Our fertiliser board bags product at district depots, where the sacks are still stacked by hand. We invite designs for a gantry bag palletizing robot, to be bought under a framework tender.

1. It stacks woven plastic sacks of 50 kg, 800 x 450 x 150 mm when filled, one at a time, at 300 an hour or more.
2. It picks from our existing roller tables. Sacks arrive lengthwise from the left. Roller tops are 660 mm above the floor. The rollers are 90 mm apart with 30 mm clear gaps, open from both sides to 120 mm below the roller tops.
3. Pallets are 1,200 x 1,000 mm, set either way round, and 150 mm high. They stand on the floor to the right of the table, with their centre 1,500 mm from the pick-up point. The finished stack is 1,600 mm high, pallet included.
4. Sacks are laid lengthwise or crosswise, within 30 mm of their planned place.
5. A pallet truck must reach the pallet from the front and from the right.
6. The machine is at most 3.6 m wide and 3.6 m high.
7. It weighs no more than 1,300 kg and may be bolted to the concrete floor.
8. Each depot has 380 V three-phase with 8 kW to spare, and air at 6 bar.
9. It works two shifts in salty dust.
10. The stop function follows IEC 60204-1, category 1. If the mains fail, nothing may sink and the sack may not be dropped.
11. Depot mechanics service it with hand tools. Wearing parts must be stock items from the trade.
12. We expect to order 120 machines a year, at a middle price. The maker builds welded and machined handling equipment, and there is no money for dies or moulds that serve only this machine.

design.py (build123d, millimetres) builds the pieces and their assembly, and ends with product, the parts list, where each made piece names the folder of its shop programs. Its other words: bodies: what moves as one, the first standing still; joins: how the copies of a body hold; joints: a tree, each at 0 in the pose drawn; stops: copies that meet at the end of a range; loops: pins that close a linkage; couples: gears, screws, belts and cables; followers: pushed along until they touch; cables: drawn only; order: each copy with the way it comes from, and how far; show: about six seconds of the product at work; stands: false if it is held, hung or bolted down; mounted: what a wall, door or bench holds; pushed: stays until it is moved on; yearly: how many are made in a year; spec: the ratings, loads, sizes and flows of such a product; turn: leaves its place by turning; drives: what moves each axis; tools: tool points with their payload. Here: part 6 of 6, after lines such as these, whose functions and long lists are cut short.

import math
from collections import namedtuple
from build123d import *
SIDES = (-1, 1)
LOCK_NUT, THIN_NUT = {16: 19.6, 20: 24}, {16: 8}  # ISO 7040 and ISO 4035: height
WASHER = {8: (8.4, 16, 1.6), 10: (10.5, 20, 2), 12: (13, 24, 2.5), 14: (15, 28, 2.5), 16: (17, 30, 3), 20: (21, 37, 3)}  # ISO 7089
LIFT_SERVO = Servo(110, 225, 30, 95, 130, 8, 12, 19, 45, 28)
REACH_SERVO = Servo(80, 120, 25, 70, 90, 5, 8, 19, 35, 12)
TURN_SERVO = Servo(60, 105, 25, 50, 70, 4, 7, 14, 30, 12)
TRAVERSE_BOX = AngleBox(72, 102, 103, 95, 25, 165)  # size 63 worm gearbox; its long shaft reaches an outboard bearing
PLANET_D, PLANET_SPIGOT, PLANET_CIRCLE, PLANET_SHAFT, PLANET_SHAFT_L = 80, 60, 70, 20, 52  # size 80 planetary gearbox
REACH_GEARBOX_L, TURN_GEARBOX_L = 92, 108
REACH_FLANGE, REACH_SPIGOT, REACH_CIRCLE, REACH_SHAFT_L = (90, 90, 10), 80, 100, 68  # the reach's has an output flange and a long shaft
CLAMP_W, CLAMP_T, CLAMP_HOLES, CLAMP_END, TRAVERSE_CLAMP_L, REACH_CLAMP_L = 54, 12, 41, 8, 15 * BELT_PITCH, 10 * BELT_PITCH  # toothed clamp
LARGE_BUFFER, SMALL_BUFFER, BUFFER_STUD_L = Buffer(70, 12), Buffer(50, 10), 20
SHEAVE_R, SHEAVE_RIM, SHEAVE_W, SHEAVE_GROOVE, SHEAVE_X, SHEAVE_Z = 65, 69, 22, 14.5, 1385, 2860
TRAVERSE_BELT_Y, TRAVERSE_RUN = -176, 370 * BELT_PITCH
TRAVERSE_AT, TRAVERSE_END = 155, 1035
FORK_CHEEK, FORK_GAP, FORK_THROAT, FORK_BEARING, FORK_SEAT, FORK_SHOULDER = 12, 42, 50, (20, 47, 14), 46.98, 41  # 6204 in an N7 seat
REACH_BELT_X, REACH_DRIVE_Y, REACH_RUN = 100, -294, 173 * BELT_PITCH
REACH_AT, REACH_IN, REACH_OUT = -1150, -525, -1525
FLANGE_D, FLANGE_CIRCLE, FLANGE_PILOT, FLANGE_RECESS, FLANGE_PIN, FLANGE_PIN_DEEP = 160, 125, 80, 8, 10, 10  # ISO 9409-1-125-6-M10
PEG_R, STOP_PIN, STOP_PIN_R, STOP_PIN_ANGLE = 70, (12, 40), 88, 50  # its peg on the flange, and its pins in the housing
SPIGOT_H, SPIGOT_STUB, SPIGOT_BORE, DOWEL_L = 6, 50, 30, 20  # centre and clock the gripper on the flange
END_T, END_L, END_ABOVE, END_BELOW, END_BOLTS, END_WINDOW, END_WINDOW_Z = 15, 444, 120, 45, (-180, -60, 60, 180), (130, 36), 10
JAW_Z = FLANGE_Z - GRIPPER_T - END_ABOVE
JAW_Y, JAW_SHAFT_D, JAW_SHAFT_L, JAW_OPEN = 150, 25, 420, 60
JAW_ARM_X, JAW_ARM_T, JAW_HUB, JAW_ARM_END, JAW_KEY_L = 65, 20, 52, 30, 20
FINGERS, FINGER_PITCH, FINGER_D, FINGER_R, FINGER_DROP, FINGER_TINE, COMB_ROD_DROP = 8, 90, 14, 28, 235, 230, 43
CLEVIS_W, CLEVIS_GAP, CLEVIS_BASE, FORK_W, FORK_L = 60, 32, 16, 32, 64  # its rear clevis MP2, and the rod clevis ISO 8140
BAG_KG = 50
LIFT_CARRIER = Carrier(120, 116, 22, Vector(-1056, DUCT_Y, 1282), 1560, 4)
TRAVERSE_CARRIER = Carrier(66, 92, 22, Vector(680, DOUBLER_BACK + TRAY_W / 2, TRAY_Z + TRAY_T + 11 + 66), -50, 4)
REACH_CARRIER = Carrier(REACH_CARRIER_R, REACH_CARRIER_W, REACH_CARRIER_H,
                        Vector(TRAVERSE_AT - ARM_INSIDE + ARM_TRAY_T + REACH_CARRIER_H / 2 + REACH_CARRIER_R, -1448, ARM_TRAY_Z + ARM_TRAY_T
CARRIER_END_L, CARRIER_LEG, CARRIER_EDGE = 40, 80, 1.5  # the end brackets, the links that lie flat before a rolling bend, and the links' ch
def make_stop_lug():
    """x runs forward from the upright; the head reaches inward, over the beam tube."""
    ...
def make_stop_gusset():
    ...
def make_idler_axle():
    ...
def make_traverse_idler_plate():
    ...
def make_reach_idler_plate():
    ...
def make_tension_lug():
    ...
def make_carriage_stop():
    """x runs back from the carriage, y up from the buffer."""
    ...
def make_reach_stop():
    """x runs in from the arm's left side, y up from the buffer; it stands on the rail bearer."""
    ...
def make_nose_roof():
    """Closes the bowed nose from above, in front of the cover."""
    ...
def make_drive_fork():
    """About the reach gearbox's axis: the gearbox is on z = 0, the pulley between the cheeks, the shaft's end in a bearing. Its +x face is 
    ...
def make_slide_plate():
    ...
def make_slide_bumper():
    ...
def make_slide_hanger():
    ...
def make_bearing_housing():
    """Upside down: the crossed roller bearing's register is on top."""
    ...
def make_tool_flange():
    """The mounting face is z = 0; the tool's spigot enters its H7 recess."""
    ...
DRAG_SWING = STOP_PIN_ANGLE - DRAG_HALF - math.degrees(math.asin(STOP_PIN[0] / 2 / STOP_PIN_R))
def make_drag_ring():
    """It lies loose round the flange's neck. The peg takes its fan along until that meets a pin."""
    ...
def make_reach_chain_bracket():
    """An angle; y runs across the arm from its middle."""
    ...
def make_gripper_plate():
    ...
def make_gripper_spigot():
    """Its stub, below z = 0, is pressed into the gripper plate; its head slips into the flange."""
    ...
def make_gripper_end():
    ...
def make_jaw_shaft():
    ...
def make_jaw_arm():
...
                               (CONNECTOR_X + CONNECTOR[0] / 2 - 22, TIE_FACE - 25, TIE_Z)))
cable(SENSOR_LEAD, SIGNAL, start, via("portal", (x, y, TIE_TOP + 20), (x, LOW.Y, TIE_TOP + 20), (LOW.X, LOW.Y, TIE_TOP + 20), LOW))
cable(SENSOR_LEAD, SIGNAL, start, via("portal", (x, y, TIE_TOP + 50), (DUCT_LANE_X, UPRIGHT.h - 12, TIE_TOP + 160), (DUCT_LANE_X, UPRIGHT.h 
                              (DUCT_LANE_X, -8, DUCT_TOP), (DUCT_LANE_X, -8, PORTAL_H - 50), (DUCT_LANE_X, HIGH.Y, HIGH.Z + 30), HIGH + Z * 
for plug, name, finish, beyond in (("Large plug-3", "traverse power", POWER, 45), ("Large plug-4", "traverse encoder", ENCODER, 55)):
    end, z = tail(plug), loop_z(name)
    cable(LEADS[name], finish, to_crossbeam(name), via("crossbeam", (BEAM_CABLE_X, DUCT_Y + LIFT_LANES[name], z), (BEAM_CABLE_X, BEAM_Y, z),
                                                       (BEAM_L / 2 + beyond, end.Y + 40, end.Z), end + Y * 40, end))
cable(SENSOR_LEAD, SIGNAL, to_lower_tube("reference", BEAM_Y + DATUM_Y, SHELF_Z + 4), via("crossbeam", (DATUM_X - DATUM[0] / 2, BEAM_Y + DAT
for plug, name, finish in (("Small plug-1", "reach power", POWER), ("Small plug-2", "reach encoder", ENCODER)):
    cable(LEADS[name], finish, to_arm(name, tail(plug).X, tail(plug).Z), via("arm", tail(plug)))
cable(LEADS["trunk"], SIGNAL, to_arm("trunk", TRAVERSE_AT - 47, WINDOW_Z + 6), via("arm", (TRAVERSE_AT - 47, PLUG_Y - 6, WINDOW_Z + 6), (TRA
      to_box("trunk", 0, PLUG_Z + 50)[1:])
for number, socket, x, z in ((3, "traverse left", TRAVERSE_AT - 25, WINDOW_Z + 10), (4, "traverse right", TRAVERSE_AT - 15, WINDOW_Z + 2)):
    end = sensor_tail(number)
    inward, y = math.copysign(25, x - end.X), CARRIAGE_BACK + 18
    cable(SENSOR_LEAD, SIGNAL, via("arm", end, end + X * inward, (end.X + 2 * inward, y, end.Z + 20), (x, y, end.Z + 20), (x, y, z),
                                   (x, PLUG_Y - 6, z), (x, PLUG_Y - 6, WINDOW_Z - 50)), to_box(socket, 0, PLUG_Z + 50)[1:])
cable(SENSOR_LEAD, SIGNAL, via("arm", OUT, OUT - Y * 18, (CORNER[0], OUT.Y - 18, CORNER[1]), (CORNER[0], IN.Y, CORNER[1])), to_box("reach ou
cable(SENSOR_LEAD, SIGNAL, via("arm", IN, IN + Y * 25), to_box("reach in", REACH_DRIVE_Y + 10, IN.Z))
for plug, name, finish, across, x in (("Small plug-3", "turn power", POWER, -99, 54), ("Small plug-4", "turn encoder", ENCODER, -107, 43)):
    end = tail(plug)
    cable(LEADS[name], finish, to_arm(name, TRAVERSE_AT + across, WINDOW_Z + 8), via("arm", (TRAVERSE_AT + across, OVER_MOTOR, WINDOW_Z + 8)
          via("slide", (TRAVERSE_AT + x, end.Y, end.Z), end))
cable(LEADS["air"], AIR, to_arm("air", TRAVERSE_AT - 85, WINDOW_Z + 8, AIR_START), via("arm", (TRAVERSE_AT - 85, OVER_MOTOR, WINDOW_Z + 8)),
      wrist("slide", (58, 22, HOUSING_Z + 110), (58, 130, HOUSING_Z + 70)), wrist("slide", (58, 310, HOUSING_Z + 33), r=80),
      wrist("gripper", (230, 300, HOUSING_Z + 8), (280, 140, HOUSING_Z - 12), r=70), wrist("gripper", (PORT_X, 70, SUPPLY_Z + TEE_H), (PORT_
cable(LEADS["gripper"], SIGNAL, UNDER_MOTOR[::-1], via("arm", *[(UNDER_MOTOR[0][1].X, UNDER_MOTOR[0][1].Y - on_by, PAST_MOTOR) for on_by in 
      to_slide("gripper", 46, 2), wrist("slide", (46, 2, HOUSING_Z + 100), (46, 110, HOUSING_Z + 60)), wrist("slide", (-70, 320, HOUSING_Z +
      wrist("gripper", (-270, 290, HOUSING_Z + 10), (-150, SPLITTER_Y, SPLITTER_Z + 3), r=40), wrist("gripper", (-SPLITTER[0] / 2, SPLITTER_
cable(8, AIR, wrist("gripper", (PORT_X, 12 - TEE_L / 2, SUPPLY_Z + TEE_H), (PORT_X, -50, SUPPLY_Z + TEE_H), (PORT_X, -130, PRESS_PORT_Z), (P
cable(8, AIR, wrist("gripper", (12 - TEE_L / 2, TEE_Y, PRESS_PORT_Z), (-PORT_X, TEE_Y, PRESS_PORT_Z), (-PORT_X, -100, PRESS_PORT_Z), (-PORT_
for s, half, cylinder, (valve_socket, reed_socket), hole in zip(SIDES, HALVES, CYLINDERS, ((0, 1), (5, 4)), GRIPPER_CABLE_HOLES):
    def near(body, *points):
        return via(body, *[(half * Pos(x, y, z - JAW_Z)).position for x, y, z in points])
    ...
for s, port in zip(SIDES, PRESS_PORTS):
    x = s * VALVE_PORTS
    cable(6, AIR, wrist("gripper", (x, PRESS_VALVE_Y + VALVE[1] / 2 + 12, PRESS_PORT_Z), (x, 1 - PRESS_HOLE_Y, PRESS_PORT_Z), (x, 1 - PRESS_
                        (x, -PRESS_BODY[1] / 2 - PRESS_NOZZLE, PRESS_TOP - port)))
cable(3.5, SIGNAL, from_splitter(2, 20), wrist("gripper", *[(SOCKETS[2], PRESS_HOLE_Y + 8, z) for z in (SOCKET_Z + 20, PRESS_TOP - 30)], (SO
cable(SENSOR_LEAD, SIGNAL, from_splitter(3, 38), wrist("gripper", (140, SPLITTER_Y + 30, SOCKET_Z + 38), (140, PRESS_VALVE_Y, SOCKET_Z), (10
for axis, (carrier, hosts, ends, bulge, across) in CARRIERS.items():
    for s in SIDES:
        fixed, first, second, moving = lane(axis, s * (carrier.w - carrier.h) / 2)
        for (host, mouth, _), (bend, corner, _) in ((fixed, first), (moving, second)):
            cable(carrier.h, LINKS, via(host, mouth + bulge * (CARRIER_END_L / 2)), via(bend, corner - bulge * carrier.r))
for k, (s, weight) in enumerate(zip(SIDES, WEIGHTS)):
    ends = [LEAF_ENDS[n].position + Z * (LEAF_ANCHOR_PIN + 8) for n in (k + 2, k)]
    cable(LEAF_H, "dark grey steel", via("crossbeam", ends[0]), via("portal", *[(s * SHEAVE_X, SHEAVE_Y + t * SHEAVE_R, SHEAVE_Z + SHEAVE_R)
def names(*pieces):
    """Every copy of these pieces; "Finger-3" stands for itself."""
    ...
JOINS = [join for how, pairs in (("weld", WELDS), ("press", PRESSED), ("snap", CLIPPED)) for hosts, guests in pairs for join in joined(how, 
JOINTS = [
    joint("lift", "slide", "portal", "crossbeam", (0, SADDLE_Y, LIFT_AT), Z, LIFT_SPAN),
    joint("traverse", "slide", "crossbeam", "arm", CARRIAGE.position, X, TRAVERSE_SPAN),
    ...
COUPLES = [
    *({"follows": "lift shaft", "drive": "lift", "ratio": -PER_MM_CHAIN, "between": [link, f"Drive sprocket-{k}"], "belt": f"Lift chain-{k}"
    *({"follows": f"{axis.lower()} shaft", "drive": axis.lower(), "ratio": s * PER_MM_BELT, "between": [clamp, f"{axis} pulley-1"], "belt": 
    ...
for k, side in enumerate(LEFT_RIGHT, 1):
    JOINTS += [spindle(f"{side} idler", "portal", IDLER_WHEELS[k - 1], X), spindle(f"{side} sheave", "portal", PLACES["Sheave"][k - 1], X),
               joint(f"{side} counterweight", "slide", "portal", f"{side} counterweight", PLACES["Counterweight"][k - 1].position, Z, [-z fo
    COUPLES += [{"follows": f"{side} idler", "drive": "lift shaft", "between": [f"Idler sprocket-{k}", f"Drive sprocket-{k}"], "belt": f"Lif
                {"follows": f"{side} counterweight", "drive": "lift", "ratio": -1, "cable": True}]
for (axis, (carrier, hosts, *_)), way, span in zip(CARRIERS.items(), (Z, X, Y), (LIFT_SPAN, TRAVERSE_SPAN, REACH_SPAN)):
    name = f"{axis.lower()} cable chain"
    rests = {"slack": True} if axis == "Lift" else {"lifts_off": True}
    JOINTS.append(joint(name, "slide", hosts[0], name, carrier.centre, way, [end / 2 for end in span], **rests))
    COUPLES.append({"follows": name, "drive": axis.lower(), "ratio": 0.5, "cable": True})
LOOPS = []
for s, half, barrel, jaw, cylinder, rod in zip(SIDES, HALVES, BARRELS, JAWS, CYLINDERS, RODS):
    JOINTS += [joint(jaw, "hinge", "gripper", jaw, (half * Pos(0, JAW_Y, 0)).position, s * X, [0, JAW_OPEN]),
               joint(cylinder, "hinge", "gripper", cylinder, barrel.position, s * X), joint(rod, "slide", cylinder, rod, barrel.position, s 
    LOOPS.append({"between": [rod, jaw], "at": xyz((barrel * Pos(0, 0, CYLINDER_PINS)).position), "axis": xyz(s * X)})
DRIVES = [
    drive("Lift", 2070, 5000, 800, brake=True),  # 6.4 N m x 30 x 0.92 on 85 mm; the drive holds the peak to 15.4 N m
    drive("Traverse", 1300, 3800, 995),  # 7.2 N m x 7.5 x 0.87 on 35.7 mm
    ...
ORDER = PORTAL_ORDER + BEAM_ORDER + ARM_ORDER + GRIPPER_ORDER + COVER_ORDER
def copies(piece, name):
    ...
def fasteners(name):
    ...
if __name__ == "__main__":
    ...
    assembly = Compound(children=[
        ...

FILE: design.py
        *copies(make_nose_roof(), "Nose roof"),  # Nose roof
        *fasteners("Cover screw"),  # Cover screw
        *copies(make_handle(), "Cover handle"),  # Cover handle
        *fasteners("Handle screw"),  # Handle screw
        *copies(make_drive_fork(), "Drive fork"),  # Drive fork
        *fasteners("Fork screw"),  # Fork screw
        *copies(make_outer_ring(FORK_BEARING), "Fork bearing outer ring"),  # Fork bearing outer ring
        *copies(make_inner_ring(FORK_BEARING), "Fork bearing inner ring"),  # Fork bearing inner ring
        *copies(make_planet_housing(REACH_SERVO, REACH_GEARBOX_L, flanged=True), "Reach gearbox housing"),  # Reach gearbox housing
        *copies(make_planet_sun(REACH_SERVO), "Reach gearbox sun"),  # Reach gearbox sun
        *copies(make_planet_carrier(REACH_GEARBOX_L, REACH_SHAFT_L), "Reach gearbox carrier"),  # Reach gearbox carrier
        *fasteners("Reach gearbox screw"),  # Reach gearbox screw
        *copies(make_servo_stator(REACH_SERVO), "Reach motor stator"),  # Reach motor stator
        *copies(make_servo_rotor(REACH_SERVO), "Reach motor rotor"),  # Reach motor rotor
        *fasteners("Reach motor screw"),  # Reach motor screw
        *copies(make_junction_box(), "Distribution box"),  # Distribution box
        *fasteners("Distribution box screw"),  # Distribution box screw
        *copies(make_lead_plug(), "Lead plug"),  # Lead plug
        *copies(make_slide_plate(), "Slide plate"),  # Slide plate
        *fasteners("Slide screw"),  # Slide screw
        *copies(make_slide_hanger(), "Slide hanger"),  # Slide hanger
        *fasteners("Hanger screw"),  # Hanger screw
        *copies(make_slide_bumper(), "Slide bumper"),  # Slide bumper
        *fasteners("Bumper screw"),  # Bumper screw
        *copies(make_bearing_housing(), "Bearing housing"),  # Bearing housing
        *fasteners("Housing screw"),  # Housing screw
        *copies(make_reach_chain_bracket(), "Reach chain bracket"),  # Reach chain bracket
        *fasteners("Bracket screw"),  # Bracket screw
        *copies(make_planet_housing(TURN_SERVO, TURN_GEARBOX_L, flanged=False), "Turn gearbox housing"),  # Turn gearbox housing
        *copies(make_planet_sun(TURN_SERVO), "Turn gearbox sun"),  # Turn gearbox sun
        *copies(make_planet_carrier(TURN_GEARBOX_L, PLANET_SHAFT_L), "Turn gearbox carrier"),  # Turn gearbox carrier
        *fasteners("Turn gearbox screw"),  # Turn gearbox screw
        *copies(make_servo_stator(TURN_SERVO), "Turn motor stator"),  # Turn motor stator
        *copies(make_servo_rotor(TURN_SERVO), "Turn motor rotor"),  # Turn motor rotor
        *fasteners("Turn motor screw"),  # Turn motor screw
        *copies(make_turn_outer_ring(), "Turn bearing outer ring"),  # Turn bearing outer ring
        *copies(make_turn_inner_ring(), "Turn bearing inner ring"),  # Turn bearing inner ring
        *fasteners("Turn bearing screw"),  # Turn bearing screw
        *copies(make_tool_flange(), "Tool flange"),  # Tool flange
        *fasteners("Flange screw"),  # Flange screw
        *copies(make_drag_ring(), "Drag ring"),  # Drag ring
        *fasteners("Drag peg"),  # Drag peg
        *copies(make_dowel(*STOP_PIN), "Stop pin"),  # Stop pin
        *copies(make_idler_axle(), "Idler axle"),  # Idler axle
        *copies(make_shaft_circlip(20), "Idler circlip"),  # Idler circlip
        *copies(make_ring(*WASHER[16]), "Idler washer"),  # Idler washer
        *copies(make_lock_nut(16), "Idler nut"),  # Idler nut
        *fasteners("Idler jack screw"),  # Idler jack screw
        *copies(make_nut(8), "Idler jack nut"),  # Idler jack nut
        *copies(make_idler_sprocket(), "Idler sprocket"),  # Idler sprocket
        *copies(make_idler_ring(), "Idler sprocket inner ring"),  # Idler sprocket inner ring
        *copies(make_idler_pulley(), "Idler pulley"),  # Idler pulley
        *copies(make_idler_ring(), "Idler pulley inner ring"),  # Idler pulley inner ring
        *copies(make_traverse_idler_plate(), "Traverse idler plate"),  # Traverse idler plate
        *copies(make_reach_idler_plate(), "Reach idler plate"),  # Reach idler plate
        *copies(make_tension_lug(), "Tension lug"),  # Tension lug
        *fasteners("Tension screw"),  # Tension screw
        *copies(make_nut(6), "Tension nut"),  # Tension nut
        *copies(make_pulley(TRAVERSE_BOX.shaft), "Traverse pulley"),  # Traverse pulley
        *copies(make_pulley(PLANET_SHAFT), "Reach pulley"),  # Reach pulley
        *fasteners("Pulley set screw"),  # Pulley set screw
        *copies(make_belt(TRAVERSE_RUN), "Traverse belt"),  # Traverse belt
        *copies(make_belt(REACH_RUN), "Reach belt"),  # Reach belt
        *copies(make_belt_clamp(TRAVERSE_CLAMP_L), "Traverse belt clamp"),  # Traverse belt clamp
        *fasteners("Traverse clamp screw"),  # Traverse clamp screw
        *copies(make_belt_clamp(REACH_CLAMP_L), "Reach belt clamp"),  # Reach belt clamp
        *fasteners("Reach clamp screw"),  # Reach clamp screw
        *copies(make_stop_lug(), "Stop lug"),  # Stop lug
        *copies(make_stop_gusset(), "Stop gusset"),  # Stop gusset
        *copies(make_carriage_stop(), "Carriage stop"),  # Carriage stop
        *copies(make_reach_stop(), "Reach stop"),  # Reach stop
        *copies(make_buffer(LARGE_BUFFER), "Large buffer"),  # Large buffer
        *copies(make_buffer(SMALL_BUFFER), "Small buffer"),  # Small buffer
        *copies(make_limit_sensor(), "Limit sensor"),  # Limit sensor
        *copies(make_plug(LIFT_SERVO.socket), "Large plug"),  # Large plug
        *copies(make_plug(REACH_SERVO.socket), "Small plug"),  # Small plug
        *copies(make_carrier_bend(LIFT_CARRIER, 0), "Lift cable chain bend"),  # Lift cable chain bend
        *copies(make_carrier_end(LIFT_CARRIER), "Lift cable chain end"),  # Lift cable chain end
        *fasteners("Lift cable chain screw"),  # Lift cable chain screw
        *copies(make_carrier_bend(TRAVERSE_CARRIER, CARRIER_LEG), "Traverse cable chain bend"),  # Traverse cable chain bend
        *copies(make_carrier_end(TRAVERSE_CARRIER), "Traverse cable chain end"),  # Traverse cable chain end
        *fasteners("Traverse cable chain screw"),  # Traverse cable chain screw
        *copies(make_carrier_bend(REACH_CARRIER, 0), "Reach cable chain bend"),  # Reach cable chain bend
        *copies(make_carrier_end(REACH_CARRIER), "Reach cable chain end"),  # Reach cable chain end
        *fasteners("Reach cable chain screw"),  # Reach cable chain screw
        *copies(make_nut(4), "Cable chain nut"),  # Cable chain nut
        *copies(make_gripper_plate(), "Gripper plate"),  # Gripper plate
        *copies(make_gripper_spigot(), "Gripper spigot"),  # Gripper spigot
        *copies(make_dowel(FLANGE_PIN, DOWEL_L), "Flange dowel"),  # Flange dowel
        *fasteners("Gripper screw"),  # Gripper screw
        *copies(make_gripper_end(), "Gripper end"),  # Gripper end
        *fasteners("End screw"),  # End screw
        *copies(make_ucfl_housing(), "Jaw bearing housing"),  # Jaw bearing housing
        *copies(make_ucfl_outer_ring(), "Jaw bearing outer ring"),  # Jaw bearing outer ring
        *copies(make_ucfl_inner_ring(), "Jaw bearing inner ring"),  # Jaw bearing inner ring
        *copies(make_ring(*WASHER[12]), "Jaw bearing washer"),  # Jaw bearing washer
        *fasteners("Jaw bearing screw"),  # Jaw bearing screw
        *copies(make_jaw_shaft(), "Jaw shaft"),  # Jaw shaft
        *copies(make_shaft_circlip(25), "Jaw circlip"),  # Jaw circlip
        *copies(make_key(JAW_KEY_L), "Jaw key"),  # Jaw key
        *copies(make_jaw_arm(), "Jaw arm"),  # Jaw arm
        *copies(make_jaw_crank(), "Jaw crank"),  # Jaw crank
        *fasteners("Jaw set screw"),  # Jaw set screw
        *copies(make_finger_bar(), "Finger bar"),  # Finger bar
        *copies(make_finger(), "Finger"),  # Finger
        *copies(make_comb_rod(), "Comb rod"),  # Comb rod
        *fasteners("Bar screw"),  # Bar screw
        *copies(make_pivot_lug(), "Pivot lug"),  # Pivot lug
        *fasteners("Lug screw"),  # Lug screw
        *copies(make_ring(12.06, 14, 15), "Pivot bush"),  # Pivot bush
        *copies(make_ring(16.06, 18, 15), "Crank bush"),  # Crank bush
        *copies(make_cylinder_body(), "Jaw cylinder body"),  # Jaw cylinder body
        *copies(make_cylinder_rod(), "Jaw cylinder rod"),  # Jaw cylinder rod
        *copies(make_nut(16, THIN_NUT[16]), "Rod nut"),  # Rod nut
        *copies(make_rod_clevis(), "Rod clevis"),  # Rod clevis
        *copies(make_clevis_pin(12, CLEVIS_W), "Pivot pin"),  # Pivot pin
        *copies(make_clevis_pin(16, FORK_W), "Crank pin"),  # Crank pin
        *copies(make_shaft_circlip(12), "Pivot circlip"),  # Pivot circlip
        *copies(make_shaft_circlip(16), "Crank circlip"),  # Crank circlip
        *copies(make_flow_control(), "Flow control"),  # Flow control
        *copies(make_valve(), "Jaw valve"),  # Jaw valve
        *copies(make_valve(), "Press valve"),  # Press valve
        *copies(make_press_regulator(), "Press regulator"),  # Press regulator
        *copies(make_hose_fitting(), "Hose fitting"),  # Hose fitting
        *copies(make_air_tee(), "Air tee"),  # Air tee
        *fasteners("Valve screw"),  # Valve screw
        *fasteners("Press valve screw"),  # Press valve screw
        *copies(make_splitter(), "Splitter box"),  # Splitter box
        *fasteners("Splitter screw"),  # Splitter screw
        *copies(make_press_body(), "Press cylinder body"),  # Press cylinder body
        *copies(make_press_rod(), "Press cylinder rod"),  # Press cylinder rod
        *fasteners("Press screw"),  # Press screw
        *copies(make_sack_plate(), "Sack plate"),  # Sack plate
        *fasteners("Sack plate screw"),  # Sack plate screw
    ])


def lift_to(z):
    return {"lift": z, **{sheave: round(-math.degrees(z / SHEAVE_R)) for sheave in SHEAVES}}


OPEN, SHUT = ({jaw: angle for jaw in JAWS} for angle in (JAW_OPEN, 0))
product = {
    "name": "Gantry bag palletizing robot",
    "yearly": 120,
    "pieces": PIECES,
    "bodies": BODIES,
    "joins": JOINS,
    "joints": JOINTS,
    "couples": COUPLES,
    "followers": [{"joint": "drag ring", "between": ["Drag ring-1", "Drag peg-1"], "pushed": True}],
    "stops": [{"joint": "drag ring", "at": round(-s * DRAG_SWING, 1), "between": ["Drag ring-1", pin]} for s, pin in zip(SIDES, names("Stop pin"))],
    "loops": LOOPS,
    "drives": DRIVES,
    "tools": [{"on": "Gripper plate-1", "at": [TRAVERSE_AT, REACH_AT, JAW_Z - (END_BELOW + FINGER_DROP) / 2], "payload_kg": BAG_KG}],
    # Supply. Drives, controller and stop circuit are in the cabinet, which plugs into the base connector.
    #   380 V three-phase, 6.5 kW, 16 A breaker: lift and traverse servo drives; 220 V from one phase: reach and turn drives.
    #     Each drive limits its motor's current and watches its heat.
    #   Lift motor 5 A, peak 15 A, and its brake 24 V 0.8 A from the lift drive's brake output: one lead 4 x 1.5 + 2 x 0.75 up the middle post.
    #   Traverse motor 4.5 A, peak 13 A: lead 4 x 1.5 through the lift's cable chain and the upper beam tube.
    #   Reach motor 5 A, peak 15 A: lead 4 x 1 through the lift's and the traverse's chain.
    #   Turn motor 2.8 A, peak 8.4 A: lead 4 x 0.75 through all three chains.
    #   5 V, 0.15 A from each drive to its motor's encoder: a screened lead beside each power lead.
    #   24 V DC, 5 A from the cabinet's power supply: two lift limit sensors, the reference sensor (25 mA each) and the pressure switch, on leads of their own
    #     to controller inputs; and the 17-core trunk to the distribution box, fused at 1 A in the cabinet, which feeds the four limit sensors of traverse
    #     and reach and, by the gripper's lead and the splitter box, three reed switches. All seven report to controller inputs over the trunk.
    #   Valves: the jaws' coils (24 V, 0.125 A each) hang in pairs on the controller's outputs OPEN and SHUT, the press valve's on DOWN and UP.
    #   Earth: a 6 mm2 lead from the base connector to the portal's earth screw; crossbeam, arm and slide by the earth core of their motor's lead.
    #   Air, 6 bar: filter regulator, non-return valve, dump valve, receiver with relief valve and drain, one hose through all three chains to two tees that feed
    #     the three valves, the press valve through a regulator set to 3 bar, two hoses to each cylinder. The dump valve is locked shut, and has vented receiver and jaw cylinders, before anyone works on the gripper.
    #     The press regulator can hold 3 bar in the press cylinder even then, so its knob is also turned back until its gauge shows nought.
    #   The stop button, gate switch and limit sensors make a category 1 stop (IEC 60204-1): all four drives brake under power within 0.2 s
    #     (traverse and reach 100 mm, lift 80 mm, turn 18 degrees); after 0.3 s the safety relay's timed contacts take the torque off and drop the lift's brake.
    #     When the mains fail, the brake drops and each drive's dynamic brake shorts its motor. The valves have two coils and keep their side, so a sack stays held.
    #     Each limit sensor is taught to trip 5 mm past its axis's range; the buffers alone take an axis at full speed.
    #     The controller keeps open jaws out of the innermost 75 mm of reach, where they could touch a lower stop lug.
    "cables": CABLES,
    "order": ORDER,
    "stands": False,
    "mounted": names("Foot plate"),
    "show": [  # fetch a sack from the roller table on the left, and lay it crosswise on the stack
        {"move": {"traverse": -1165, **lift_to(-400), **OPEN}, "seconds": 1.3},
        {"move": lift_to(-685), "seconds": 0.5},
        {"move": SHUT, "seconds": 0.3},
        {"move": {"press": -50}, "seconds": 0.2},
        {"move": lift_to(200), "seconds": 1.2},
        {"move": {"traverse": 500, "reach": -350, "turn": 90}, "seconds": 1.7},
        {"move": OPEN, "seconds": 0.3},
        {"move": {**lift_to(0), "traverse": 0, "reach": 0, "turn": 0, "press": 0, **SHUT}, "seconds": 0.7}],
    "spec": {"grams": 1000000,
             "volts": 380, "watts": 6500},
}
